**Hand-over after customer visit: deburring cells**

The customer builds robot cells that deburr castings. They need an electric deburring spindle: one cylindrical unit with its own motor, which turns a carbide burr while the robot leads it along the edges. They expect to take 2,000 a year.

**What it must fit**
- Their floating holder has an aluminium split clamp, 60 mm long, for a 40 h6 body. We may choose where along the body it grips, and the whole spindle must draw out of it endways.
- They stock ER11 collets and nuts. Most burrs have 6 mm shanks, a few 7 mm.
- Their separate drive gives three phases at up to 200 V, and 5 A a phase for a few seconds. It has no input for a rotor position sensor, but it trips on a PTC thermistor. Its socket is round, M16 x 0.75, with five contacts and a leading earth, and is 1 m from the spindle.

**What it must do**
- Reach at least 18,000 rpm.
- Give 500 W in passes with pauses between them, and 350 W without a break.
- Give 0.5 N m for a few seconds when a burr snags.
- Take 40 N sideways on the burr, 25 mm ahead of the nose, and 40 N along the axis either way.
- Run true within 0.005 mm at the collet's seat.

**Limits**
- Length at most 230 mm without the cable.
- Mass at most 1.5 kg with cable and plug, or the holder stops floating freely.
- Metal dust and splashes all day: IP64. There is no compressed air at the robot's wrist.
- Their fitters change worn bearings themselves, and don't want to unsolder any wiring to do it.
- Factory cost at most 700 euros.

# The design

**What the burr and the drive ask for**

I rate the spindle at 20,000 rpm, a ninth above the request. 500 W at 18,000 rpm is 500 / 1,885 = 0.27 N m, so the 0.5 N m snag sizes the motor's current and the steady 350 W sizes its cooling. Tightening an ER11 nut puts about 18 N m on the nose, far more than the motor does.

Stations below are millimetres behind the front cover's face.

**1. One shaft for motor and burr**

The collet sits in the end of the motor's own shaft. A separate motor and spindle would need a coupling of about 20 mm, and about 10 mm for another bearing and its wall. This layout is 27 + 163 + 16.5 = 206.5 mm from nut to cable gland, so the coupled one would reach about 236 mm and miss the 230 mm limit.

**2. A steel body, because the bearings warm up in it**

With no air to cool it, the motor sheds its heat through the sleeve into the holder. Aluminium would conduct better. But at an estimated 44 K rise, a 32 mm aluminium bearing seat grows (23 - 12) x 10⁻⁶ x 32 x 44 = 0.015 mm more than the bearing, which then sits loose. Stainless 420 grows much as the bearings and core do, and resists splashes. Only the rear cap, which locates no bearing, is aluminium. That saves about 90 g against steel.

The front cover and cap are 39.7 mm across, so they pass through the clamp. The clamp belongs at 50 to 110, over the stator and clear of the bearing seats.

**3. Three bearings, the last small enough to leave through the motor**

The thrust acts either way along the axis, and a single angular contact bearing takes it one way only. Two 15 x 32 x 9 bearings therefore sit back to back in front, 6 mm apart, as a matched set with 25 N preload. Spacers ground as a pair keep that preload.

The burr's 40 N acts 80.5 mm ahead of the pair's middle, and the rear bearing sits 94 mm behind it. With the pair taken as a pivot, the rear bearing carries 40 x 80.5 / 94 = 34 N and the front pair 74 N.

A common 8 x 22 x 7 rear bearing can't pass the 18.2 mm stator bore, so a bearing change would mean disturbing the wiring. A 7 x 17 x 5 bearing passes. The whole rotor then draws out forwards while the windings stay joined. The rear bearing's outer ring slides against a wave spring as the shaft lengthens.

**4. A shaft that is soft nowhere**

The shaft is 42CrMo4, hardened and ground. Its most stressed section in bending is the 11.36 mm groove ahead of the rotor: 34 N x 79.5 mm / 144 mm³ = 19 MPa. At the spanner flats, taken as a 12 mm tube with a 7.5 mm bore, 18 N m gives about 63 MPa in shear. Trebled for the groove's notch, the bending is 57 MPa against a fatigue strength of about 450 MPa; the shear yield is about 430 MPa. So stiffness and true running set the sizes.

**5. Four poles, six teeth, no sensor**

Six tooth coils link a two-pole rotor with a factor of sin 30° = 0.5, and a four-pole one with sin 60° = 0.87. The four-pole motor is estimated at 0.143 N m per amp, so a snag takes 0.5 / 0.143 = 3.5 A. With two poles and the same coils it would take 6.1 A, more than the drive has.

At 20,000 rpm the four-pole motor itself generates 0.143 x 2,094 / √3 = 173 V between phases, of the drive's 200 V. The winding's drop under load comes on top and must be worked out before release; if the sum passes 200 V, the coils need fewer turns.

Four poles at 20,000 rpm need 667 Hz, so the core is of 0.2 mm sheet. The drive reads the rotor's place from the windings. A 120 °C thermistor lies in the rear end turns.

**6. Magnets held by stock tube**

Three ring magnets are bonded to the shaft under a 0.25 mm stainless tube. A wound carbon sleeve would carry far weaker eddy currents, but the cost aim decides for the tube, which is a stock size cut to length. If the magnets cracked, their pull at 20,000 rpm would stress it by only ρω²(R³ - r³) / 3t = 17 MPa, where 304 yields at about 200 MPa. The running gap is (18.2 - 17.46) / 2 = 0.37 mm.

**7. A nose that keeps dust out without air**

A collar turns in the cover's recess with a 0.3 mm gap. Both widen outwards, so dirt is thrown back out. Behind it a V-ring's lip shuts on the cover at rest, when the cooling motor draws in air, and eases off at speed. A plain rubbing lip would seal at speed too, but would heat and wear at about 15 m/s.

**8. Clamped ends, not seated flanges**

The cover must clamp the bearings' outer rings and the cap must clamp the rear seat. Each therefore stops short of the sleeve, by 0.6 mm and 0.3 mm. The cover's seam allows for a bearing set 0.5 mm under its nominal width.

**Making 2,000 a year**

- **Sleeve, cover, collar, rear seat, cap:** turned from bar, which needs no tooling. The bores are stepped and open to an end; the sleeve's bearing and stator seats end in reliefs for the grinding wheel.
- **Shaft and spacers:** turned, hardened and ground, with grinding stock left on.
- **Balance rings:** turned brass, with 5 mm left bare for the balancing drill.
- **Core:** stamped, stacked and bonded, so it has one section throughout.
- **End insulators:** injection moulded in PBT-GF30 as flat plates.
- **Slot liners, wedges, phase separators:** die-cut aramid paper.
- **Winding:** wound in place and impregnated. Ninety 0.475 mm wires fill less than half of each slot.
- **Bought:** collet and nut, bearings, lock nut, V-ring, magnets, thermistor, wave spring, screws, O-rings, gland, cable and plug.

**Putting it together**

1. Insulate, wind and impregnate the stator. Bond it into the sleeve from the rear and key it with a set screw.
2. Bond balance rings, magnets and tube to the shaft. Fit the bearings, spacers and lock nut, balance the rotor, then magnetise it.
3. Guide the rotor in from the front. Screw in the cover, fit the V-ring and press the collar flush.
4. Draw the leads through the rear seat, push it home with its spring, and tighten its set screw, which also earths the sleeve.
5. Join the cable, screw in the cap, tighten the gland and solder the plug.
6. Fit nut and collet, then coil and tie the cable for packing.

**Check against the brief**

| Target | Verdict |
|---|---|
| 40 h6 body, draws out endways | met: ends 39.7 mm |
| ER11, shanks to 7 mm | met: 7.5 mm bore |
| Drive and socket | plug and thermistor match; voltage under load to be worked out; starting without a sensor to be tested |
| Cable 1 m | met: about 1.2 m |
| 18,000 rpm | rated 20,000; to be tested |
| 500 W in passes, 350 W steady | rated 600 and 420 W; heating to be tested |
| 0.5 N m | about 3.5 A; to be tested |
| 40 N sideways and along | shaft met: 57 MPa at the notch, limit about 450 MPa; bearing life to be tested |
| Run-out 0.005 mm | to be tested |
| 230 mm | met: 206.5 mm |
| 1.5 kg | about 1.1 kg, plus 0.05 kg for the plug and 0.12 kg for the cable; to be weighed |
| IP64 | to be tested |
| Bearing change without unsoldering | met, but refitting needs the rear cap off and the seat drawn back |
| 700 euros | not costed; stock tube, bar turning and standard bought parts serve it |

**Trade-offs I accept**

- The steady rating holds only in an aluminium holder over the stator. In free air or a poorer holder the thermistor stops the motor first.
- The smooth cap needs a strap wrench.
- Nothing locks the shaft, so a burr change takes two spanners.
- The bonded stator isn't meant to be replaced.

design.py (build123d, millimetres) builds the pieces and their assembly, and ends with product, the parts list, where each made piece names the folder of its shop programs. Its other words: bodies: what moves as one, the first standing still; joins: how the copies of a body hold; joints: a tree, each at 0 in the pose drawn; after: joints that move first; holds_by: the pair that keeps a setting, or hand, or load; stops: copies that meet at the end of a range; cables: drawn only; order: each copy with the way it comes from, and how far; show: about six seconds of the product at work; comes_out: pulls right out; slack: loose by nature, but captive; along: threaded on before the wire is fixed; part_of: the larger machine; in_place: wound, tied or threaded where it sits; yearly: how many are made in a year; spec: the ratings, loads, sizes and flows of such a product; harnesses: wires and cables with their ends, holds and runs, cut to length. Part 1 of 2:

FILE: design.py
"""40 mm brushless deburring spindle: ER11 nose, 600 W, 20,000 rpm."""
from math import cos, radians, sin, tan

from build123d import *


# Pieces are built along z, nose first. A size that ends in _AT is a station behind the front cover's face.
BODY_D, BODY_L = 40, 163  # clamping diameter 40 h6
END_D = BODY_D - 0.3  # cover and cap pass freely through the holder
NOSE_L = 27
SEAM = 0.3  # the cap clamps the rear seat before its flange seats
COVER_SEAM = 0.6  # likewise the cover, also on the narrowest matched bearing set to ISO 492
EDGE = 0.3  # broken edge
LEAD_IN = 0.6  # chamfer at the start of a fine thread
BOND = 0.04  # play for adhesive
SLIP = 0.02  # play of a ground slip fit
PRESS = 0.005  # k5 under the rear bearing
UNDERCUT = 0.3  # depth of the wheel's run-out at a ground shoulder
LABYRINTH_GAP = 0.3

# ER11 collet and cone to ISO 15488
ER_D, ER_TAPER, ER_SEAT = 11, 8, 30
ER_THREAD, ER_PITCH, ER_THREAD_L = 14, 0.75, 10
COLLET_D, COLLET_L, COLLET_BORE, COLLET_HEAD_L = 11.5, 18, 6, 2.5
COLLET_GROOVE_D, COLLET_GROOVE_W, COLLET_GAUGE = 9.5, 2, 6.3
COLLET_SLITS, COLLET_SLIT_W, COLLET_WEB = 4, 0.3, 2.5
COLLET_FACE_D = COLLET_D - 2 * COLLET_HEAD_L * tan(radians(ER_SEAT))

# ER11 collet nut
NUT_D, NUT_L, NUT_FLATS, NUT_FACE_D, NUT_CONE_L = 18.5, 13.5, 17, 13, 4.5
NUT_TRIM_L, NUT_TRIM_DEEP = 3.5, 0.45  # this flat balances the off-centre cut
COLLET_SUNK = 0.8  # leaves the nut's front ring thick enough for 18 N m
NUT_MOUTH_D, NUT_SEAT_D, NUT_LIP_D, NUT_LIP_Z, NUT_LIP_W = 9.2, 10.7, 10.3, COLLET_SUNK + 2.9, 0.8
NUT_GROOVE_D, NUT_RELIEF_D, NUT_RELIEF_W = 11.8, 14.1, 1.5
NUT_ESCAPE_D, NUT_ESCAPE_OFF = 11.4, 0.7  # off-centre cut in the lip that lets the collet in
NUT_SEAT = [(d, COLLET_SUNK + (d - COLLET_FACE_D) / 2 / tan(radians(ER_SEAT))) for d in (NUT_MOUTH_D, NUT_SEAT_D)]

# Nose seal: a V-ring turns in the collar. Its lip shuts on the cover at rest, and eases off at speed
V_RING_BORE, V_RING_D, V_RING_BODY_W, V_RING_W = 14, 20.5, 3.4, 4.5  # as fitted; free it has a bore of 12.5 and is 5.5 wide
V_RING_BITE = 0.4
COLLAR_BORE, COLLAR_WEB, COLLAR_W = 14.5, 2, 4.5
COLLAR_SEAT_D = COLLAR_BORE + 0.02
SEAL_FACE_AT, SEAL_WALL = COLLAR_WEB + V_RING_W, 1.5
RECESS_D, RECESS_FLOOR_D = 25, 23.5  # recess and collar widen outward, and so throw dirt back out
COLLAR_D = RECESS_D - 2 * LABYRINTH_GAP
COLLAR_BACK_D = COLLAR_D - (RECESS_D - RECESS_FLOOR_D) * COLLAR_W / SEAL_FACE_AT

# Bearings to ISO 15: 7002 C in front; 697 at the rear, which passes through the stator
FRONT_BORE, FRONT_D, FRONT_W, FRONT_BALL, FRONT_BALLS = 15, 32, 9, 4.8, 12
REAR_BORE, REAR_D, REAR_W, REAR_BALL = 7, 17, 5, 2.8
SHIELD_T, SHIELD_GAP = 0.5, 0.15
WAVE_D, WAVE_BORE, WAVE_T, WAVE_H = 16.5, 13.5, 0.25, 1  # working height; 1.45 free
LOCK_D, LOCK_FACE_D, LOCK_W, LOCK_PITCH, LOCK_SLOT_W, LOCK_SLOT_DEEP, LOCK_SCREW = 25, 21, 8, 1, 3, 2, 4
SPACER_W, INNER_SPACER_D, OUTER_SPACER_BORE = 6, 19.5, 26  # ground as a pair, so the matched set keeps its own preload
LOCK_AT = SEAL_FACE_AT + SEAL_WALL + 0.5
FRONT_AT = LOCK_AT + LOCK_W
SPACER_AT = FRONT_AT + FRONT_W
SHOULDER_AT = SPACER_AT + SPACER_W + FRONT_W
REAR_AT = 120

# Stator: six teeth
CORE_AT, CORE_L, CORE_SEAT_D, CORE_PLAY, CORE_BORE = 50, 60, 35, 0.1, 18.2  # the play takes varnish and adhesive
TEETH, TOOTH_W, SLOT_IN, SLOT_OUT, SLOT_R, SLOT_MOUTH = 6, 4.5, 9.9, 15, 0.8, 2
SLOT_FLOOR_R = 2  # keeps the yoke deep behind the slot's corners, and so the flux out of the solid sleeve
KEYWAY_W, KEYWAY_DEEP = 3.2, 0.8
INSULATOR_D, INSULATOR_BORE, INSULATOR_MOUTH, INSULATOR_T = 33.6, 18.6, 4, 2
PAPER_T, WEDGE_W, WEDGE_T = 0.2, 5.3, 0.38
LINER_AT, LINER_L = CORE_AT - INSULATOR_T, CORE_L + 2 * INSULATOR_T
WEDGE_IN = SLOT_IN + PAPER_T  # the wedge laps both lips of the liner
COIL_IN, COIL_OUT = WEDGE_IN + WEDGE_T, SLOT_OUT - PAPER_T
END_TURN_D, END_TURN_BORE, END_TURN_L, END_TURN_R, LINKS_L = 31, 22, 4, 1, 1.5  # the end turns stay 1.5 clear of earthed metal
SEPARATOR_PROUD = 1
SEPARATOR_Z, SEPARATOR_L = -END_TURN_L - SEPARATOR_PROUD, LINER_L + 2 * END_TURN_L + SEPARATOR_PROUD
WINDING_END_AT = LINER_AT + LINER_L + END_TURN_L + LINKS_L
LEAD_R, LEAD_L, LEAD_ANGLES = 13.5, 45, {"U": 0, "V": 120, "W": 240, "T": 60}  # T: the thermistor's pair
SENSOR_D, SENSOR_L = 2.5, 4

# Rotor: three four-pole rings
ROTOR_BORE, ROTOR_D, MAGNET_ROWS = 12, 16.9, 3
SKEW = 10  # degrees between the poles of one ring and the next, against cogging
MAGNET_L = CORE_L / MAGNET_ROWS
RING_W = 7  # 5 stay bare for the balancing drill
CAN_D, CAN_WALL, CAN_LAP = 17.462, 0.25, 2  # stock 11/16 in tube

# Shaft
COLLET_AT = COLLET_SUNK - NOSE_L
MOUTH_AT = COLLET_AT + COLLET_GAUGE
SHAFT_END_AT = REAR_AT + REAR_W
FLATS, FLATS_AT, FLATS_W = 12, -8, 7
SHANK_BORE, SHANK_DEPTH, DRILL_POINT = 7.5, 24, 140  # clears a 7 mm shank
SHOULDER_D, REAR_SHOULDER_D, LOCK_RELIEF_D, CENTRE_D = 18, 10, 13.6, 2.5
RELIEF_W, GROOVE_W = 2, 1.1
ROTOR_SEAT_D, REAR_JOURNAL_D = ROTOR_BORE - BOND, REAR_BORE + PRESS
RINGS_AT, RINGS_END_AT = CORE_AT - RING_W, CORE_AT + CORE_L + RING_W
LOCK_THREAD_AT = (LOCK_AT - EDGE, FRONT_AT - 1.5)
CONE_L = (ER_D - SHANK_BORE) / 2 / tan(radians(ER_TAPER))

# Front cover
COVER_FLANGE, COVER_CHAMFER = 1.9, 0.6
COVER_THREAD, COVER_PITCH, COVER_THREAD_END, COVER_RELIEF_D, COVER_NOSE_D = 35, 1, 11, 33.6, 31.9
COVER_BORE, COVER_CHAMBER_D = COLLAR_BORE + 2 * LABYRINTH_GAP, 28.4
PIN_HOLES, PIN_HOLE_D, PIN_HOLE_DEEP = 4, 2.5, 2  # for a pin spanner
PIN_CIRCLE = (RECESS_D + COVER_RELIEF_D) / 2  # midway between recess and thread relief

# Rear seat: it lands on the cone that leads the stator into its bore
SEAT_AT, SEAT_W, SEAT_HUB_D, SEAT_L, SEAT_RECESS_D, SEAT_WALL = 119, 8, 20, 12, 13, 4
PILOT_D, PILOT_L = 36, 6
SEAT_D, SEAT_CONE = PILOT_D - SLIP, (PILOT_D - CORE_SEAT_D) / 2
SEAT_BORE_L = REAR_AT + REAR_W + WAVE_H - SEAT_AT
LEAD_HOLE_D = 5
M3, EARTH_R, EARTH_SCREW_L, LUG_T = 3, 4.5, 5, 0.8
WASHER_BORE, WASHER_D, WASHER_T = 3.1, 6.2, 0.8

# Sleeve
SLEEVE_AT, SLEEVE_END_AT = COVER_FLANGE + COVER_SEAM, 136
SIDE_HOLE_AT, SIDE_HOLE_SINK, SET_SCREW_L = 74.5, 4, 3
SEAT_SCREW_AT, SEAT_SCREW_SINK = SEAT_AT + SEAT_W / 2, 3.2  # opposite the side hole
SCREW_TIP_R = CORE_SEAT_D / 2 - KEYWAY_DEEP
FRONT_THREAD_END_AT, FRONT_CORE_D, FRONT_CORE_END_AT = 12, 34, 14
WEB_BORE, WEB_W, END_TURN_ROOM_D = 28.6, 2, 34
CAP_THREAD, CAP_PITCH, REAR_CORE_D = 37, 0.75, 36.2
SEAL_BORE, SEAL_BORE_L, SEAL_MOUTH_D, SEAL_MOUTH_L = 37.3, 2.5, 38, 1  # the mouth is wider than the O-ring
STEP_AT = SEAT_AT + PILOT_L
CAP_AT = SEAT_AT + SEAT_W
REAR_THREAD_AT = CAP_AT - 0.5

# Rear cap
CAP_L, CAP_SPIGOT_L, CAP_ROUND = BODY_L - CAP_AT, SLEEVE_END_AT + SEAM - CAP_AT, 2
CAP_BORE, CAP_WALL, CAP_GROOVE_D, CAP_GROOVE_W, CAP_GROOVE_Z = 32.6, 6, 35.7, 1.5, 6.5
CAP_RING_BORE, CORD, PORT_RECESS_D, PORT_RECESS_DEEP = 35.5, 1, 14.4, 0.8

# Cable gland, the wide-range type; entry thread M12 x 1.5 to EN 60423
CABLE_D, SQUEEZE = 6.9, 1.15  # the cable seals are drawn at their free length
GLAND_THREAD, GLAND_PITCH, GLAND_THREAD_L, GLAND_BORE, GLAND_SEAL_D = 12, 1.5, 6, 7.8, 10
GLAND_FLATS, GLAND_CORNERS, GLAND_HEX_L, GLAND_NECK_D, GLAND_L = 16, 17.6, 3, 13.5, 16.5
GLAND_NUT_Z, GLAND_NUT_HEX, GLAND_DOME_D, GLAND_DOME_R, GLAND_SEAL_Z = 4.5, (6.5, 10.5), 15.6, 3, (7, 15)

# Cable plug, coupling thread M16 x 0.75 to IEC 61076-2-106
PLUG_D, PLUG_L, PLUG_SHELL_D, PLUG_THREAD, PLUG_PITCH = 20, 54, 13.6, 16, 0.75
PLUG_RING_Z, PLUG_GRIP_Z, PLUG_BODY_Z, PLUG_TAPER_Z, PLUG_NUT_Z = 3.5, 8.5, 26, 40, 51
PLUG_WAIST_D, PLUG_KNURL_Z, PLUG_KNURL_W, PLUG_KNURLS, PLUG_KNURL_DEEP = 19, (11, 19), 4, 48, 0.3
PLUG_TAIL_D, PLUG_FLATS, PLUG_FLATS_Z, PLUG_FLATS_W, PLUG_NUT_FLATS = 18, 18, 31, 6.5, 16
PLUG_BORE, PLUG_NECK_D, PLUG_INSERT_Z, PLUG_STRIP_Z, PLUG_SEAL_Z = 11.5, 12.8, (5, 13), 33, (42, 47)
PIN_D, PIN_CIRCLE_D, PIN_Z, EARTH_LEADS_BY, PLUG_PLAY = 1.5, 7, (1.5, 15), 1, 0.1
PLUG_KEY_W, PLUG_KEY_H = 2, 0.8
PIN_PLACES = [*PolarLocations(PIN_CIRCLE_D / 2, 5, 60, 300), Pos(0, 0, -EARTH_LEADS_BY)]  # five beside the key, earth in the middle

# Twist tie round three strands
TIE_W, TIE_T, TIE_KNOT_D, TIE_KNOT_L, TIE_TAIL_L = 3, 0.6, 3.5, 6, 15
TIE_STRANDS = {"under": (0, 0), "outer": (4.5, 6), "inner": (-4.5, 6)}

ROLL, SHAFT_TURN, NUT_TURN = 33, 23, 33
PLUG_PLACE, PLUG_YAW, PLUG_ROLL = (59, -157.5, 17), -6, 48
TIE_PLACE, TIE_YAW = (163.5, -164.5, 4.2), -65
COIL = {
    "lead": [(191.5, -2, 19), (211, -18, 15), (226, -50, 9), (226, -90, 4), (211, -128, 3.5), (189, -151, 3.5)],
    "first": [(137, -171, 3.5), (110, -167, 3.5), (86, -146, 3.5), (73.5, -111, 3.5), (77, -73, 3.5), (100, -37, 3.5),
              (138, -23, 3.5), (175, -25, 3.5), (206, -52, 4), (215, -97, 8), (203, -135, 10.5), (184, -158, 10.5)],
    "second": [(138, -179, 4), (111, -176, 3.5), (85, -161, 3.5), (64, -128, 3.5), (62.5, -81, 3.5), (84, -40, 5),
               (121, -23, 10.5), (163, -27, 10.5), (193, -52, 7), (206.5, -90, 3.5), (197, -126, 4), (180, -147, 8)],
    "tail": [(136, -165, 15)],
}

BASE = (Align.CENTER, Align.CENTER, Align.MIN)


def section(*corners):
    """Half the section of a round piece, from its (diameter, z) corners."""
    return Face(Wire.make_polygon([(d / 2, 0, z) for d, z in corners]))


def ring(bore, outside, width, edge=0, z=0):
    with BuildPart() as part:
        revolve(section((bore, z), (outside, z), (outside, z + width), (bore, z + width)), Axis.Z)
        if edge:
            chamfer(part.edges().filter_by(GeomType.CIRCLE), edge)
    return part.part


def flats(across, z, width):
    """What two spanner flats take off a round piece."""
    with BuildPart() as cut:
        with Locations((0, 0, z)), PolarLocations(across / 2, 2):
            Box(across, 2 * across, width, align=(Align.MIN, Align.CENTER, Align.MIN))
    return cut.part


def hexagon(across, corners, z, width):
    """A hexagon with its corners turned down."""
    with BuildPart() as part:
        with BuildSketch(Plane.XY.offset(z)):
            RegularPolygon(across / 2, 6, major_radius=False)
            Circle(corners / 2, mode=Mode.INTERSECT)
        extrude(amount=width)
    return part.part


def slot(inset=0, start=SLOT_IN):
    """The stator slot on the x axis, its sides and floor moved in by inset."""
    half = radians(180 / TEETH)
    corners = [(x, x * tan(half) - (TOOTH_W / 2 + inset) / cos(half)) for x in (start, SLOT_OUT - inset)]
    with BuildSketch() as sketch:
        Polygon(*[(x, -y) for x, y in corners], *corners[::-1], align=None)
        fillet(sketch.vertices().group_by(Axis.X)[0], SLOT_R - inset)
        fillet(sketch.vertices().group_by(Axis.X)[-1], SLOT_FLOOR_R - inset)
    return sketch.sketch


def slots(inset=0, start=SLOT_IN):
    """All slots of the stator."""
    with BuildSketch() as sketch:
        with PolarLocations(0, TEETH, 180 / TEETH):
            add(slot(inset, start))
    return sketch.sketch


def stator_face(outside, bore, mouth):
    with BuildSketch() as sketch:
        Circle(outside / 2)
        Circle(bore / 2, mode=Mode.SUBTRACT)
        add(slots(), mode=Mode.SUBTRACT)
        with PolarLocations(bore / 2, TEETH, 180 / TEETH):
            Rectangle(2 * SLOT_MOUTH, mouth, mode=Mode.SUBTRACT)
    return sketch.sketch


def make_sleeve():
    front, rear = SLEEVE_AT, SLEEVE_END_AT
    with BuildPart() as sleeve:
        revolve(section(
            (BODY_D, rear), (BODY_D, front), (COVER_THREAD, front), (COVER_THREAD, FRONT_THREAD_END_AT),
            (FRONT_CORE_D, FRONT_THREAD_END_AT), (FRONT_CORE_D, FRONT_CORE_END_AT - 1), (FRONT_D, FRONT_CORE_END_AT),
            (FRONT_D, SHOULDER_AT), (WEB_BORE, SHOULDER_AT), (WEB_BORE, SHOULDER_AT + WEB_W),
            (END_TURN_ROOM_D, SHOULDER_AT + WEB_W), (END_TURN_ROOM_D, CORE_AT), (CORE_SEAT_D, CORE_AT),
            (CORE_SEAT_D, SEAT_AT), (PILOT_D, SEAT_AT + SEAT_CONE), (PILOT_D, STEP_AT), (REAR_CORE_D, STEP_AT + EDGE),
            (REAR_CORE_D, REAR_THREAD_AT), (CAP_THREAD, REAR_THREAD_AT), (CAP_THREAD, rear - SEAL_BORE_L),
            (SEAL_BORE, rear - SEAL_BORE_L), (SEAL_BORE, rear - SEAL_MOUTH_L), (SEAL_MOUTH_D, rear)), Axis.Z)
        chamfer(sleeve.edges().filter_by(GeomType.CIRCLE).group_by(SortBy.RADIUS)[-1], EDGE)
        for d, z in ((FRONT_D, SHOULDER_AT - RELIEF_W), (CORE_SEAT_D, CORE_AT)):
            add(ring(0, d + 2 * UNDERCUT, RELIEF_W, z=z), mode=Mode.SUBTRACT)
        for turn, z, sink in ((0, SIDE_HOLE_AT, SIDE_HOLE_SINK), (180, SEAT_SCREW_AT, SEAT_SCREW_SINK)):
            with Locations(Rot(0, 0, turn) * Location((BODY_D / 2, 0, z), (0, 90, 0))):
                CounterSinkHole(M3 / 2, sink / 2, depth=BODY_D / 4, counter_sink_angle=90)
    return sleeve.part


def make_front_cover():
    wall_end = SEAL_FACE_AT + SEAL_WALL
    with BuildPart() as cover:
        revolve(section(
            (RECESS_D, 0), (END_D - 2 * COVER_CHAMFER, 0), (END_D, COVER_CHAMFER), (END_D, COVER_FLANGE),
            (COVER_THREAD, COVER_FLANGE), (COVER_THREAD, COVER_THREAD_END - LEAD_IN),
            (COVER_THREAD - 2 * LEAD_IN, COVER_THREAD_END), (COVER_NOSE_D, COVER_THREAD_END),
            (COVER_NOSE_D, FRONT_AT - EDGE), (COVER_NOSE_D - 2 * EDGE, FRONT_AT), (COVER_CHAMBER_D, FRONT_AT),
            (COVER_CHAMBER_D, wall_end), (COVER_BORE, wall_end), (COVER_BORE, SEAL_FACE_AT), (RECESS_FLOOR_D, SEAL_FACE_AT)), Axis.Z)
        add(ring(COVER_RELIEF_D, BODY_D, RELIEF_W, z=COVER_FLANGE), mode=Mode.SUBTRACT)
        with PolarLocations(PIN_CIRCLE / 2, PIN_HOLES):
            Cylinder(PIN_HOLE_D / 2, PIN_HOLE_DEEP, align=BASE, mode=Mode.SUBTRACT)
    return cover.part


def make_shaft():
    floor, end = MOUTH_AT + SHANK_DEPTH, SHAFT_END_AT
    with BuildPart() as shaft:
        revolve(section(
            (0, floor + SHANK_BORE / 2 / tan(radians(DRILL_POINT / 2))), (SHANK_BORE, floor),
            (SHANK_BORE, MOUTH_AT + CONE_L), (ER_D, MOUTH_AT),  # ER11 cone
            (ER_THREAD - 2 * LEAD_IN, MOUTH_AT), (ER_THREAD, MOUTH_AT + LEAD_IN), (ER_THREAD, -LEAD_IN), (COLLAR_SEAT_D, 0),
            (COLLAR_SEAT_D, LOCK_THREAD_AT[0]), (FRONT_BORE, LOCK_AT), (FRONT_BORE, SHOULDER_AT),
            (SHOULDER_D, SHOULDER_AT), (SHOULDER_D, RINGS_AT), (ROTOR_SEAT_D, RINGS_AT), (ROTOR_SEAT_D, RINGS_END_AT),
            (REAR_SHOULDER_D, REAR_AT), (REAR_JOURNAL_D, REAR_AT), (REAR_JOURNAL_D, end - EDGE),
            (REAR_JOURNAL_D - 2 * EDGE, end), (CENTRE_D, end), (0, end - CENTRE_D / 2 / tan(radians(30)))), Axis.Z)
        add(ring(LOCK_RELIEF_D, SHOULDER_D, RELIEF_W, z=LOCK_THREAD_AT[1]), mode=Mode.SUBTRACT)
        for d, z in ((FRONT_BORE, SHOULDER_AT - GROOVE_W), (ROTOR_SEAT_D, RINGS_AT), (REAR_JOURNAL_D, REAR_AT)):
            add(ring(d - 2 * UNDERCUT, BODY_D, GROOVE_W, z=z), mode=Mode.SUBTRACT)
        add(flats(FLATS, FLATS_AT, FLATS_W), mode=Mode.SUBTRACT)
    return shaft.part


def make_collet_nut():
    lip_end = NUT_LIP_Z + NUT_LIP_W
    with BuildPart() as nut:
        revolve(section(
            (NUT_FACE_D, 0), (NUT_D, NUT_CONE_L), (NUT_D, NUT_L - LEAD_IN), (NUT_D - 2 * LEAD_IN, NUT_L), (ER_THREAD, NUT_L),
            (ER_THREAD, lip_end), (NUT_LIP_D, lip_end), (NUT_LIP_D, NUT_LIP_Z), *NUT_SEAT[::-1], (NUT_MOUTH_D, 0)), Axis.Z)
        add(ring(0, NUT_GROOVE_D, GROOVE_W, z=NUT_LIP_Z - GROOVE_W), mode=Mode.SUBTRACT)
        add(ring(0, NUT_RELIEF_D, NUT_RELIEF_W, z=lip_end), mode=Mode.SUBTRACT)
        with Locations((0, NUT_ESCAPE_OFF, NUT_LIP_Z)):
            Cylinder(NUT_ESCAPE_D / 2, NUT_LIP_W, align=BASE, mode=Mode.SUBTRACT)
        with Locations((0, -NUT_D / 2, NUT_CONE_L)):
            Box(NUT_D, 2 * NUT_TRIM_DEEP, NUT_TRIM_L, align=BASE, mode=Mode.SUBTRACT)
        add(flats(NUT_FLATS, 0, NUT_L), mode=Mode.SUBTRACT)
    return nut.part


def make_collet():
    groove_end = COLLET_HEAD_L + COLLET_GROOVE_W
    cone = [(ER_D - 2 * (z - COLLET_GAUGE) * tan(radians(ER_TAPER)), z) for z in (groove_end, COLLET_L)]
    with BuildPart() as collet:
        revolve(section((COLLET_BORE, 0), (COLLET_FACE_D, 0), (COLLET_D, COLLET_HEAD_L), (COLLET_GROOVE_D, COLLET_HEAD_L),
                        (COLLET_GROOVE_D, groove_end), *cone, (COLLET_BORE, COLLET_L)), Axis.Z)
        for z, start in ((-COLLET_WEB, 0), (COLLET_WEB, 180 / COLLET_SLITS)):  # slit from both ends in turn
            with Locations((0, 0, z)), PolarLocations(COLLET_D / 2, COLLET_SLITS, start):
                Box(COLLET_BORE, COLLET_SLIT_W, COLLET_L, align=BASE, mode=Mode.SUBTRACT)
    return collet.part


def make_labyrinth_collar():
    with BuildPart() as collar:
        revolve(section((COLLAR_BORE, 0), (COLLAR_D, 0), (COLLAR_BACK_D, COLLAR_W), (V_RING_D, COLLAR_W),
                        (V_RING_D, COLLAR_WEB), (COLLAR_BORE, COLLAR_WEB)), Axis.Z)
    return collar.part


def make_v_ring():
    tip = V_RING_W + V_RING_BITE
    with BuildPart() as seal:  # drawn a little into the shaft and the cover, on which it presses
        revolve(section((V_RING_BORE, 0), (V_RING_D, 0), (V_RING_D, V_RING_BODY_W - 1.2), (V_RING_BORE + 2.5, V_RING_BODY_W - 0.5),
                        (V_RING_D + 1, tip - 0.4), (V_RING_D + 0.6, tip), (V_RING_BORE, V_RING_BODY_W)), Axis.Z)
    return seal.part


def make_inner_spacer():
    return ring(FRONT_BORE + SLIP, INNER_SPACER_D, SPACER_W, EDGE)


def make_outer_spacer():
    return ring(OUTER_SPACER_BORE, FRONT_D - SLIP, SPACER_W, EDGE)


def outer_ring(bore, outside, width, ball, angular=False):
    mean = (bore + outside) / 2
    with BuildPart() as outer:
        add(ring(mean + 0.6 * ball, outside, width, EDGE))
        if angular:  # the high shoulder stays at the back, on z = 0
            add(ring(0, mean + 0.94 * ball, width, z=width / 2), mode=Mode.SUBTRACT)
        with Locations((0, 0, width / 2)):
            Torus(mean / 2, 0.51 * ball, mode=Mode.SUBTRACT)
        for z in (EDGE, width - EDGE - SHIELD_T):  # a seal on each side keeps the grease in
            add(ring(mean - 0.6 * ball + 2 * SHIELD_GAP, mean + ball, SHIELD_T, z=z))
    return outer.part


def make_front_outer_ring():
    return outer_ring(FRONT_BORE, FRONT_D, FRONT_W, FRONT_BALL, angular=True)


def make_front_inner_ring():
    mean = (FRONT_BORE + FRONT_D) / 2
    with BuildPart() as inner:  # cage and balls turn with it
        add(ring(FRONT_BORE, mean - 0.6 * FRONT_BALL, FRONT_W, EDGE))
        add(ring(mean - FRONT_BALL / 4, mean + FRONT_BALL / 4, FRONT_W - 2, z=1))
        with Locations((0, 0, FRONT_W / 2)), PolarLocations(mean / 2, FRONT_BALLS):
            Sphere(FRONT_BALL / 2)
    return inner.part


def make_rear_outer_ring():
    return outer_ring(REAR_BORE, REAR_D, REAR_W, REAR_BALL)


def make_rear_inner_ring():
    mean = (REAR_BORE + REAR_D) / 2
    with BuildPart() as inner:
        add(ring(REAR_BORE, mean - 0.6 * REAR_BALL, REAR_W, EDGE))
        with Locations((0, 0, REAR_W / 2)):
            Torus(mean / 2, REAR_BALL / 2)  # the row of balls
    return inner.part


def make_wave_spring():
    wave = (WAVE_H - WAVE_T) / 2
    turns = [radians(a) for a in range(0, 360, 10)]
    rims = [Edge.make_spline([(d / 2 * cos(a), d / 2 * sin(a), wave + wave * cos(3 * a)) for a in turns], periodic=True)
            for d in (WAVE_BORE, WAVE_D)]
    with BuildPart() as spring:
        extrude(Face.make_surface_from_curves(*rims), amount=WAVE_T, dir=(0, 0, 1))
    return spring.part


def make_lock_nut():
    with BuildPart() as nut:
        add(ring(FRONT_BORE, LOCK_D, LOCK_W))
        chamfer(nut.edges().group_by(Axis.Z)[-1].sort_by(SortBy.RADIUS)[-1], (LOCK_D - LOCK_FACE_D) / 2)
        with PolarLocations(LOCK_D / 2, 3, 60):
            Box(2 * LOCK_SLOT_DEEP, LOCK_SLOT_W, LOCK_W, align=BASE, mode=Mode.SUBTRACT)
        with PolarLocations(LOCK_D / 2, 3), Locations(Location((0, 0, 0.4 * LOCK_W), (0, 90, 0))):  # its locking screws
            CounterBoreHole(LOCK_SCREW / 4, LOCK_SCREW / 2, LOCK_SCREW / 4, LOCK_SCREW / 2)
    return nut.part


def make_magnet():
    return ring(ROTOR_BORE, ROTOR_D, MAGNET_L)


def make_balance_ring():
    return ring(ROTOR_BORE, ROTOR_D, RING_W, EDGE)


def make_magnet_sleeve():
    return ring(CAN_D - 2 * CAN_WALL, CAN_D, CORE_L + 2 * CAN_LAP)


def make_stator_core():
    with BuildPart() as core:
        with BuildSketch():
            add(stator_face(CORE_SEAT_D - CORE_PLAY, CORE_BORE, SLOT_MOUTH))
            with PolarLocations(CORE_SEAT_D / 2, TEETH):  # any one of these takes the set screw's tip
                Rectangle(2 * KEYWAY_DEEP, KEYWAY_W, mode=Mode.SUBTRACT)
        extrude(amount=CORE_L)
    return core.part


def make_end_insulator():
    with BuildPart() as insulator:  # covers the teeth's ends and backs the liners' cuffs
        extrude(stator_face(INSULATOR_D, INSULATOR_BORE, INSULATOR_MOUTH), amount=INSULATOR_T)
    return insulator.part


def make_slot_liner():
    with BuildPart() as liner:
        with BuildSketch():
            add(slot())
            add(slot(PAPER_T, WEDGE_IN), mode=Mode.SUBTRACT)
            Rectangle(2 * COIL_IN, SLOT_MOUTH, mode=Mode.SUBTRACT)
        extrude(amount=LINER_L)
    return liner.part


def make_slot_wedge():
    with BuildPart() as wedge:
        Box(WEDGE_T, WEDGE_W, LINER_L, align=(Align.MIN, Align.CENTER, Align.MIN))
    return wedge.part


def make_phase_separator():
    with BuildPart() as separator:
        Box(COIL_OUT - COIL_IN, PAPER_T, SEPARATOR_L, align=(Align.MIN, Align.CENTER, Align.MIN))
    return separator.part


def make_winding():
    end = WINDING_END_AT - LINER_AT
    with BuildPart() as winding:  # six tooth coils, joined only at the rear, by their sleeved links and star point
        add(ring(END_TURN_BORE, END_TURN_D, END_TURN_L, z=-END_TURN_L))
        add(ring(END_TURN_BORE, END_TURN_D, END_TURN_L + LINKS_L, z=LINER_L))
        ends = winding.edges().filter_by(GeomType.CIRCLE).group_by(Axis.Z)
        fillet(ends[0] + ends[-1], END_TURN_R)
        extrude(slots(PAPER_T, COIL_IN), amount=LINER_L)
        with Locations((0, 0, SEPARATOR_Z)):
            with PolarLocations(COIL_IN, TEETH, 180 / TEETH):  # gaps between the phases
                Box(COIL_IN, PAPER_T, SEPARATOR_L, align=BASE, mode=Mode.SUBTRACT)
            with PolarLocations(COIL_OUT, TEETH, 180 / TEETH):  # the ends stay inside the separators' edges
                Box(COIL_IN, END_TURN_D, end - SEPARATOR_Z, align=(Align.MIN, Align.CENTER, Align.MIN), mode=Mode.SUBTRACT)
        with Locations((0, 0, end)), PolarLocations(LEAD_R, 1, LEAD_ANGLES["T"]):
            Hole(SENSOR_D / 2, SENSOR_L)
    return winding.part


def make_thermistor():
    return ring(0, SENSOR_D, SENSOR_L, z=-SENSOR_L)  # laced into the rear end of a coil


def make_rear_seat():
    floor, bore = SEAT_L - SEAT_WALL, REAR_D + SLIP
    with BuildPart() as seat:
        revolve(section(
            (bore + 2 * LEAD_IN, 0), (CORE_SEAT_D, 0), (SEAT_D, SEAT_CONE - SLIP / 2), (SEAT_D, SEAT_W), (SEAT_HUB_D, SEAT_W),
            (SEAT_HUB_D, SEAT_L - LEAD_IN), (SEAT_HUB_D - 2 * LEAD_IN, SEAT_L), (0, SEAT_L), (0, floor),
            (SEAT_RECESS_D, floor), (SEAT_RECESS_D, SEAT_BORE_L), (bore, SEAT_BORE_L), (bore, LEAD_IN)), Axis.Z)
        for angle in LEAD_ANGLES.values():
            with PolarLocations(LEAD_R, 1, angle), Locations((0, 0, SEAT_W), Rot(180, 0, 0)):  # both mouths are chamfered
                CounterSinkHole(LEAD_HOLE_D / 2, LEAD_HOLE_D / 2 + EDGE, SEAT_W, counter_sink_angle=90)
        with Locations((EARTH_R, 0, SEAT_L)):
            Hole(M3 / 2, SEAT_WALL)
        with Locations(Location((-SCREW_TIP_R, 0, SEAT_SCREW_AT - SEAT_AT), (0, -90, 0))):  # the set screw's pocket
            Cylinder(KEYWAY_W / 2, SET_SCREW_L, align=BASE, mode=Mode.SUBTRACT)
    return seat.part


def make_rear_cap():
    floor, recess = CAP_L - CAP_WALL, CAP_L - PORT_RECESS_DEEP
    with BuildPart() as cap:
        revolve(section(
            (CAP_BORE, 0), (CAP_THREAD - 2 * LEAD_IN, 0), (CAP_THREAD, LEAD_IN), (CAP_THREAD, CAP_SPIGOT_L),
            (END_D, CAP_SPIGOT_L), (END_D, CAP_L), (PORT_RECESS_D, CAP_L), (PORT_RECESS_D, recess),
            (GLAND_THREAD, recess), (GLAND_THREAD, floor), (CAP_BORE, floor)), Axis.Z)
        fillet(cap.edges().group_by(Axis.Z)[-1].sort_by(SortBy.RADIUS)[-1], CAP_ROUND)
        add(ring(CAP_GROOVE_D, BODY_D, CAP_GROOVE_W, z=CAP_GROOVE_Z), mode=Mode.SUBTRACT)
    return cap.part


def make_o_ring(bore):
    with BuildPart() as o_ring:
        Torus((bore + CORD) / 2, CORD / 2)
    return o_ring.part


def make_set_screw():
    with BuildPart() as screw:  # ISO 4026
        revolve(section((0, 0), (M3, 0), (M3, EDGE - SET_SCREW_L), (M3 - 2 * EDGE, -SET_SCREW_L), (0, -SET_SCREW_L)), Axis.Z)
        add(hexagon(M3 / 2, M3, -0.4 * M3, M3), mode=Mode.SUBTRACT)
    return screw.part


def make_earth_screw():
    with BuildPart() as screw:  # ISO 7045
        revolve(section((0, -EARTH_SCREW_L), (M3, -EARTH_SCREW_L), (M3, 0), (5.6, 0), (5.6, 2.4), (0, 2.4)), Axis.Z)
        fillet(screw.edges().group_by(Axis.Z)[-1], 1.2)
        with Locations((0, 0, 1)), PolarLocations(0, 2, angular_range=180):
            Box(M3, 0.6, M3, align=BASE, mode=Mode.SUBTRACT)
    return screw.part


def make_lock_washer():
    return ring(WASHER_BORE, WASHER_D, WASHER_T)


def make_gland_body():
    with BuildPart() as body:
        add(hexagon(GLAND_FLATS, GLAND_CORNERS, 0, GLAND_HEX_L))
        add(ring(0, GLAND_THREAD, GLAND_THREAD_L, z=-GLAND_THREAD_L))
        add(ring(0, GLAND_NECK_D, GLAND_NUT_HEX[1]))
        add(ring(0, GLAND_SEAL_D, GLAND_L, z=GLAND_SEAL_Z[0]), mode=Mode.SUBTRACT)
        Hole(GLAND_BORE / 2)
    return body.part


def make_gland_seal():
    return ring(CABLE_D, GLAND_SEAL_D, SQUEEZE * (GLAND_SEAL_Z[1] - GLAND_SEAL_Z[0]), z=GLAND_SEAL_Z[0])


def make_gland_nut():
    with BuildPart() as nut:
        add(ring(0, GLAND_DOME_D, GLAND_L - GLAND_NUT_Z, z=GLAND_NUT_Z))
        fillet(nut.edges().group_by(Axis.Z)[-1], GLAND_DOME_R)
        add(hexagon(GLAND_FLATS, GLAND_CORNERS, GLAND_NUT_HEX[0], GLAND_NUT_HEX[1] - GLAND_NUT_HEX[0]))
        add(ring(0, GLAND_NECK_D, GLAND_NUT_HEX[1] + 1), mode=Mode.SUBTRACT)
        add(ring(0, GLAND_SEAL_D, GLAND_SEAL_Z[1]), mode=Mode.SUBTRACT)
        Hole(GLAND_BORE / 2)
    return nut.part


def make_plug_body():
    with BuildPart() as body:
        revolve(section((PLUG_BORE, 0), (PLUG_SHELL_D, 0), (PLUG_SHELL_D, PLUG_RING_Z - PLUG_PLAY), (PLUG_NECK_D, PLUG_RING_Z - PLUG_PLAY),
                        (PLUG_NECK_D, PLUG_BODY_Z), (PLUG_D - 2 * EDGE, PLUG_BODY_Z), (PLUG_D, PLUG_BODY_Z + EDGE),
                        (PLUG_D, PLUG_TAPER_Z), (PLUG_TAIL_D, PLUG_NUT_Z), (PLUG_BORE, PLUG_NUT_Z)), Axis.Z)
        add(ring(GLAND_BORE, PLUG_NECK_D, 1, z=PLUG_SEAL_Z[0] - 1))  # the seal's seat
        with Locations((PLUG_BORE / 2 - PLUG_KEY_H, 0, 0)):  # the key
            Box(PLUG_KEY_H, PLUG_KEY_W, PLUG_INSERT_Z[0], align=(Align.MIN, Align.CENTER, Align.MIN))
        add(flats(PLUG_FLATS, PLUG_FLATS_Z, PLUG_FLATS_W), mode=Mode.SUBTRACT)
    return body.part


def make_plug_ring():
    bore, end = PLUG_NECK_D + PLUG_PLAY, PLUG_BODY_Z - PLUG_PLAY
    with BuildPart() as coupling:
        add(ring(bore, PLUG_THREAD, end - PLUG_RING_Z, EDGE, PLUG_RING_Z))
        add(ring(bore, PLUG_WAIST_D, end - PLUG_GRIP_Z, EDGE, PLUG_GRIP_Z))
        with BuildSketch(*[Plane.XY.offset(z) for z in PLUG_KNURL_Z]):  # two knurled bands
            Polygon(*[Vector(PLUG_D / 2 - k % 2 * PLUG_KNURL_DEEP, 0).rotate(Axis.Z, 180 * k / PLUG_KNURLS)
                      for k in range(2 * PLUG_KNURLS)], align=None)
            Circle(bore / 2, mode=Mode.SUBTRACT)
        extrude(amount=PLUG_KNURL_W)
    return coupling.part


def make_plug_insert():
    with BuildPart() as insert:
        add(ring(0, PLUG_BORE, PLUG_INSERT_Z[1] - PLUG_INSERT_Z[0], z=PLUG_INSERT_Z[0]))
        with Locations(PIN_PLACES):
            Cylinder(PIN_D / 2, PLUG_L, align=BASE, mode=Mode.SUBTRACT)
    return insert.part


def make_plug_pin():
    return ring(0, PIN_D, PIN_Z[1] - PIN_Z[0], z=PIN_Z[0])


def make_plug_seal():
    return ring(CABLE_D, PLUG_BORE, SQUEEZE * (PLUG_SEAL_Z[1] - PLUG_SEAL_Z[0]), z=PLUG_SEAL_Z[0])


def make_plug_nut():
    with BuildPart() as nut:
        add(hexagon(PLUG_NUT_FLATS, PLUG_TAIL_D, PLUG_NUT_Z, PLUG_L - PLUG_NUT_Z))
        add(ring(0, PLUG_BORE, PLUG_L - PLUG_SEAL_Z[1], z=PLUG_SEAL_Z[1]))
        Hole(GLAND_BORE / 2, PLUG_L)
    return nut.part


def make_twist_tie():
    x, y = TIE_STRANDS["outer"]
    knot = Plane((x + CABLE_D / 2 + TIE_T / 4, y, 0), x_dir=(0, 0, 1), z_dir=(1, 0, 0))
    with BuildPart() as tie:
        with BuildSketch():
            Polygon(*TIE_STRANDS.values(), align=None)
            inside = offset(amount=CABLE_D / 2, mode=Mode.PRIVATE)
            offset(amount=CABLE_D / 2 + TIE_T)
            add(inside, mode=Mode.SUBTRACT)
            with Locations(*TIE_STRANDS.values()):  # wound in and out between the strands
                Circle(CABLE_D / 2 + 0.9 * TIE_T)
                Circle(CABLE_D / 2 - 0.01, mode=Mode.SUBTRACT)
        extrude(amount=TIE_W / 2, both=True)
        with BuildSketch(knot):  # the twisted ends
            Circle(TIE_KNOT_D / 2)
        extrude(amount=TIE_KNOT_L)
        with Locations(knot * Location((0, 0, TIE_KNOT_L - TIE_W / 2), (0, -15, 0))):  # the tail
            Box(TIE_TAIL_L, TIE_T, TIE_W - 1, align=(Align.MAX, Align.CENTER, Align.CENTER))
    return tie.part


SPINDLE = Plane((0, 0, BODY_D / 2), x_dir=(0, -cos(radians(ROLL)), sin(radians(ROLL))), z_dir=(1, 0, 0)).location
PLUG = Pos(PLUG_PLACE) * Rot(0, 0, PLUG_YAW) * Plane.YZ.location * Rot(0, 0, -PLUG_ROLL)
TIE = Pos(TIE_PLACE) * Rot(0, 0, TIE_YAW) * Rot(90, 0, 0)


def at(station, turn=0):
    """The place of a piece on the spindle's axis."""
    return SPINDLE * Pos(0, 0, station) * Rot(0, 0, turn)


def point(place, x=0, y=0, z=0):
    return list((place * Pos(x, y, z)).position)


def way(place, x=0, y=0, z=0):
    return list((place * Pos(x, y, z)).position - place.position)

LEADS = {name: at(0, angle) for name, angle in LEAD_ANGLES.items()}
SENSOR = LEADS["T"] * Pos(LEAD_R, 0, WINDING_END_AT)
EARTH = at(SEAT_AT + SEAT_L) * Pos(EARTH_R, 0, 0)
# The first keys the stator and is only run in until it touches. The second is tightened: it keys the rear seat and earths the sleeve
SET_SCREWS = [place * Pos(SCREW_TIP_R + SET_SCREW_L, 0, 0) * Rot(0, 90, 0) for place in (at(SIDE_HOLE_AT), at(SEAT_SCREW_AT, 180))]

if __name__ == "__main__":
    front_outer, front_inner, magnet, balance_ring = make_front_outer_ring(), make_front_inner_ring(), make_magnet(), make_balance_ring()
    insulator, liner, wedge, separator = make_end_insulator(), make_slot_liner(), make_slot_wedge(), make_phase_separator()
    set_screw, pin = make_set_screw(), make_plug_pin()
    slot_places = [at(LINER_AT, 360 * (k + 0.5) / TEETH) for k in range(TEETH)]
    back_to_back = [at(SPACER_AT) * Rot(180, 0, 0), at(SPACER_AT + SPACER_W)]
    assembly = Compound(children=[
        at(0) * make_sleeve(),  # Sleeve-1
        at(0) * make_front_cover(),  # Front cover-1
        at(0, SHAFT_TURN) * make_shaft(),  # Shaft-1
        at(-NOSE_L, NUT_TURN) * make_collet_nut(),  # Collet nut-1
        at(COLLET_AT) * make_collet(),  # Collet-1
        at(0) * make_labyrinth_collar(),  # Labyrinth collar-1
        at(COLLAR_WEB) * make_v_ring(),  # V-ring-1
        at(LOCK_AT) * make_lock_nut(),  # Lock nut-1
        *[place * front_outer for place in back_to_back],  # Front bearing outer ring
        *[place * front_inner for place in back_to_back],  # Front bearing inner ring
        at(SPACER_AT) * make_inner_spacer(),  # Inner spacer-1
        at(SPACER_AT) * make_outer_spacer(),  # Outer spacer-1
        *[at(z) * balance_ring for z in (RINGS_AT, CORE_AT + CORE_L)],  # Balance ring
        *[at(CORE_AT + row * MAGNET_L, row * SKEW) * magnet for row in range(MAGNET_ROWS)],  # Magnet
        at(CORE_AT - CAN_LAP) * make_magnet_sleeve(),  # Magnet sleeve-1
        at(CORE_AT) * make_stator_core(),  # Stator core-1
        *[at(z) * insulator for z in (LINER_AT, CORE_AT + CORE_L)],  # End insulator
        *[place * liner for place in slot_places],  # Slot liner
        *[place * Pos(WEDGE_IN, 0, 0) * wedge for place in slot_places],  # Slot wedge
        *[place * Pos(COIL_IN, 0, SEPARATOR_Z) * separator for place in slot_places],  # Phase separator
        at(LINER_AT) * make_winding(),  # Winding-1
        SENSOR * make_thermistor(),  # Thermistor-1
        *[place * set_screw for place in SET_SCREWS],  # Set screw
        at(REAR_AT) * make_rear_outer_ring(),  # Rear bearing outer ring-1
        at(REAR_AT) * make_rear_inner_ring(),  # Rear bearing inner ring-1
        at(REAR_AT + REAR_W) * make_wave_spring(),  # Wave spring-1
        at(SEAT_AT) * make_rear_seat(),  # Rear seat-1
        EARTH * Pos(0, 0, LUG_T) * make_lock_washer(),  # Lock washer-1
        EARTH * Pos(0, 0, LUG_T + WASHER_T) * make_earth_screw(),  # Earth screw-1
        at(CAP_AT) * make_rear_cap(),  # Rear cap-1
        at(CAP_AT + CAP_GROOVE_Z + CAP_GROOVE_W / 2) * make_o_ring(CAP_RING_BORE),  # Cap O-ring-1
        at(BODY_L - PORT_RECESS_DEEP / 2) * make_o_ring(GLAND_THREAD),  # Gland O-ring-1
        at(BODY_L) * make_gland_body(),  # Gland body-1
        at(BODY_L) * make_gland_seal(),  # Gland seal-1
        at(BODY_L) * make_gland_nut(),  # Gland nut-1
        PLUG * make_plug_body(),  # Plug body-1
        PLUG * make_plug_ring(),  # Plug ring-1
        PLUG * make_plug_insert(),  # Plug insert-1
        *[PLUG * place * pin for place in PIN_PLACES],  # Plug pin
        PLUG * make_plug_seal(),  # Plug seal-1
        PLUG * make_plug_nut(),  # Plug nut-1
        TIE * make_twist_tie(),  # Twist tie-1
    ])


def copies(name, count):
    return [f"{name}-{k + 1}" for k in range(count)]


def thread(male, d, pitch, start, end):
    return [{"male": male, "d": d, "pitch": pitch, "from": [0, 0, start], "to": [0, 0, end]}]


def made(folder, material, finish, threads=()):
    return {"folder": folder, "material": material, "finish": finish, **({"threads": threads} if threads else {})}


def bought(name, material, finish, **more):
    return {"bought": name, "material": material, "finish": finish, **more}


def put(names, side, travel, **more):
    return {"put": names, "from": side, "travel": travel, **more}


FRONT, REAR = [-1, 0, 0], [1, 0, 0]
FRONT_BEARING = "angular contact bearing 7002 C 2RZ, 15 x 32 x 9, 15 deg, P4, matched DB set, light preload 25 N, sealed, greased for life"
REAR_BEARING = "deep groove ball bearing 697 2RZ, 7 x 17 x 5, P4, C3, sealed, greased for life"
GLAND = "brass cable gland M12 x 1.5, cable 3.5 to 7 mm, IP68"
CABLE_PLUG = "circular cable plug M16, 5 pins and leading earth pin, keyed, screened, 250 V, 5 A, IP67"
MAGNETS, LINERS, PLUG_PINS = copies("Magnet", MAGNET_ROWS), copies("Slot liner", TEETH), copies("Plug pin", len(PIN_PLACES))
INNER_RINGS, OUTER_RINGS = copies("Front bearing inner ring", 2), copies("Front bearing outer ring", 2)
BALANCE_RINGS, WEDGES, SEPARATORS = copies("Balance ring", 2), copies("Slot wedge", TEETH), copies("Phase separator", TEETH)
INSULATORS = copies("End insulator", 2)
PLUG_PARTS = ["Plug body-1", "Plug ring-1", "Plug insert-1", *PLUG_PINS, "Plug seal-1", "Plug nut-1"]
AMPS = 2  # a phase, at 600 W and top speed; 4.2 for seconds at 0.6 N m
VOLTS = 200  # three-phase from the separate drive, which holds the fuse and trips on overload and on the thermistor
# The cable's cores in the order of the plug's pins: net, mm2, colour, amps, and their end in the cap
CORES = [("U", 0.75, "brown", AMPS, "U.1"), ("V", 0.75, "black", AMPS, "V.1"), ("W", 0.75, "grey", AMPS, "W.1"),
         ("T1", 0.25, "white", 0, "T.1"), ("T2", 0.25, "pink", 0, "T.2"), ("PE", 0.75, "green-yellow", 0, "PE.1")]
SCREEN = len(CORES) + 1  # its tails go into the earth lug and to the plug's shell
CONTACTS = {core[0]: PLUG * place for core, place in zip(CORES, PIN_PLACES)}
LEAD_WAY = [(0, CAP_AT + 1), (40, CAP_AT + 5), (85, CAP_AT + 8)]  # degrees round the cap, station: the slack lies along its wall
SPLICE = Rot(0, 0, 120) * Pos(LEAD_R - 4, 0, CAP_AT + 15)
SPLICES = {name: {"by": "splice", "at": point(place * SPLICE), "along": way(place * SPLICE, -2, 3, 4)} for name, place in LEADS.items()}

product = {
    "name": "40 mm electric deburring spindle",
    "yearly": 2000,
    "pieces": {
        "Sleeve": made("sleeve", "stainless steel 420", "stainless steel",  # as sold, tempered; it grows with heat as bearings and core do
                       thread(False, COVER_THREAD, COVER_PITCH, SLEEVE_AT, FRONT_THREAD_END_AT)
                       + thread(False, CAP_THREAD, CAP_PITCH, REAR_THREAD_AT, SLEEVE_END_AT - SEAL_BORE_L)),
        "Front cover": made("front_cover", "stainless steel 303", "stainless steel",
                            thread(True, COVER_THREAD, COVER_PITCH, COVER_FLANGE + RELIEF_W, COVER_THREAD_END)),
        "Shaft": made("shaft", "alloy steel 42CrMo4", "ground steel",
                      thread(True, ER_THREAD, ER_PITCH, MOUTH_AT, MOUTH_AT + ER_THREAD_L)
                      + thread(True, FRONT_BORE, LOCK_PITCH, *LOCK_THREAD_AT)),
        "Labyrinth collar": made("labyrinth_collar", "stainless steel 303", "ground steel"),
        "Inner spacer": made("inner_spacer", "bearing steel 100Cr6", "ground steel"),
        "Outer spacer": made("outer_spacer", "bearing steel 100Cr6", "ground steel"),
        "Balance ring": made("balance_ring", "brass C360", "brass"),
        "Magnet sleeve": made("magnet_sleeve", "stainless steel 304", "stainless steel"),
        "Stator core": made("stator_core", "electrical steel NO20", "steel"),
        "End insulator": made("end_insulator", "PBT-GF30 V0", "black plastic"),
        "Slot liner": made("slot_liner", "aramid paper", "white"),
        "Slot wedge": made("slot_wedge", "aramid paper", "white"),
        "Phase separator": made("phase_separator", "aramid paper", "white"),
        "Winding": made("winding", "copper winding", "copper"),
        "Rear seat": made("rear_seat", "alloy steel 42CrMo4", "steel"),
        "Rear cap": made("rear_cap", "aluminium 6061-T6", "black anodised",
                         thread(True, CAP_THREAD, CAP_PITCH, 0, CAP_GROOVE_Z)),
        "Collet": bought("collet ER11, 6 mm, ISO 15488", "spring steel", "ground steel", grams=5),
        "Collet nut": bought("collet nut ER11, M14 x 0.75, hardened, balanced for 30,000 rpm", "stainless steel 420", "stainless steel",
                             grams=12, threads=thread(False, ER_THREAD, ER_PITCH, NUT_LIP_Z + NUT_LIP_W + NUT_RELIEF_W, NUT_L)),
        "V-ring": bought("V-ring seal VA-14, for shafts of 13.5 to 15.5, FKM", "rubber FKM", "black rubber", grams=1),
        "Magnet": bought("radial ring magnet 16.9 x 12 x 20, 4 poles, NdFeB N38SH, 150 C", "magnet NdFeB", "nickel", grams=17),
        "Thermistor": bought("PTC thermistor for motor windings, DIN 44081, 120 C, epoxy bead, 2.5 kV", "cast epoxy", "grey plastic", grams=0.1),
        "Lock nut": bought("precision lock nut M15 x 1, 25 x 8, radial screws", "alloy steel 42CrMo4", "blackened steel",
                           grams=19, threads=thread(False, FRONT_BORE, LOCK_PITCH, 0, LOCK_W)),
        "Front bearing outer ring": bought(FRONT_BEARING, "bearing steel 100Cr6", "ground steel", grams=14),
        "Front bearing inner ring": bought(FRONT_BEARING, "bearing steel 100Cr6", "ground steel", grams=16),
        "Rear bearing outer ring": bought(REAR_BEARING, "bearing steel 100Cr6", "ground steel", grams=2.6),
        "Rear bearing inner ring": bought(REAR_BEARING, "bearing steel 100Cr6", "ground steel", grams=2.6),
        "Wave spring": bought("wave spring washer for bearing 697, 16.5 x 13.5 x 0.25, 26 N", "spring steel", "bright steel",
                              grams=0.15, flexible=True),
        "Set screw": {"bought": "ISO4026 M3x3", "finish": "blackened steel"},
        "Earth screw": {"bought": "ISO7045 M3x5"},
        "Lock washer": bought("spring lock washer M3, DIN 127 B, 3.1 x 6.2 x 0.8", "spring steel", "zinc steel", grams=0.1),
        "Cap O-ring": bought("ORING 35.5x1", "rubber NBR", "black rubber"),
        "Gland O-ring": bought("ORING 12x1", "rubber NBR", "black rubber"),
        "Gland body": bought(GLAND, "brass", "nickel", grams=9,
                             threads=thread(True, GLAND_THREAD, GLAND_PITCH, 0, -GLAND_THREAD_L)),
        "Gland seal": bought(GLAND, "rubber", "black rubber", grams=0.4),
        "Gland nut": bought(GLAND, "brass", "nickel", grams=7),
        "Plug body": bought(CABLE_PLUG, "brass", "nickel", grams=30),
        "Plug ring": bought(CABLE_PLUG, "brass", "nickel", grams=14, hosted=True,  # it screws into the drive's socket
                            threads=thread(True, PLUG_THREAD, PLUG_PITCH, PLUG_RING_Z, PLUG_GRIP_Z)),
        "Plug insert": bought(CABLE_PLUG, "PBT-GF30 V0", "black plastic", grams=1.5),
        "Plug pin": bought(CABLE_PLUG, "brass", "gold", grams=0.2),
        "Plug seal": bought(CABLE_PLUG, "rubber", "black rubber", grams=0.5),
        "Plug nut": bought(CABLE_PLUG, "brass", "nickel", grams=6),
        "Twist tie": bought("twist tie 3 x 100, coated wire", "PVC", "black plastic", grams=0.3, flexible=True),
    },
    "bodies": {
        "housing": ["Sleeve-1"],
        "rotor": ["Shaft-1", "Lock nut-1", "Labyrinth collar-1", "V-ring-1", *INNER_RINGS, "Inner spacer-1", *BALANCE_RINGS,
                  *MAGNETS, "Magnet sleeve-1", "Rear bearing inner ring-1"],
        "nut": ["Collet nut-1", "Collet-1"],
        "plug ring": ["Plug ring-1"],
    },
    "joins": [
        ["Collet-1", "Collet nut-1", "snap"],
        *[[name, "Shaft-1", "press"] for name in ("Rear bearing inner ring-1", "Labyrinth collar-1", "V-ring-1")],
        *[[name, other, "glue"] for name in (*BALANCE_RINGS, *MAGNETS) for other in ("Shaft-1", "Magnet sleeve-1")],
        *[[name, "Stator core-1", "glue"] for name in (*INSULATORS, *LINERS)],  # impregnating resin
        *[[name, "Winding-1", "glue"] for name in (*LINERS, *WEDGES, *SEPARATORS, "Thermistor-1")],
        ["Stator core-1", "Sleeve-1", "glue"],
        # low-strength thread sealant, which hand tools undo
        *[[name, "Sleeve-1", "glue"] for name in ("Set screw-1", "Set screw-2", "Front cover-1", "Rear cap-1")],
    ],
    "joints": [
        {"name": "spindle", "type": "hinge", "on": "housing", "moves": "rotor", "at": point(at(SPACER_AT)), "axis": FRONT},
        # 0 grips a 6 mm shank. The nut has room for 3 turns more, which close the collet to 5.5; it is drawn rigid
        {"name": "collet", "type": "screw", "on": "rotor", "moves": "nut", "at": point(at(MOUTH_AT)), "axis": FRONT,
         "pitch": ER_PITCH, "range": [0, 3240], "comes_out": True, "holds_by": ["Collet-1", "Shaft-1"]},
        {"name": "coupling", "type": "hinge", "on": "housing", "moves": "plug ring", "at": point(PLUG), "axis": way(PLUG, z=1),
         "slack": True},
    ],
    "stops": [{"joint": "collet", "at": 0, "between": ["Collet-1", "Shaft-1"]}],
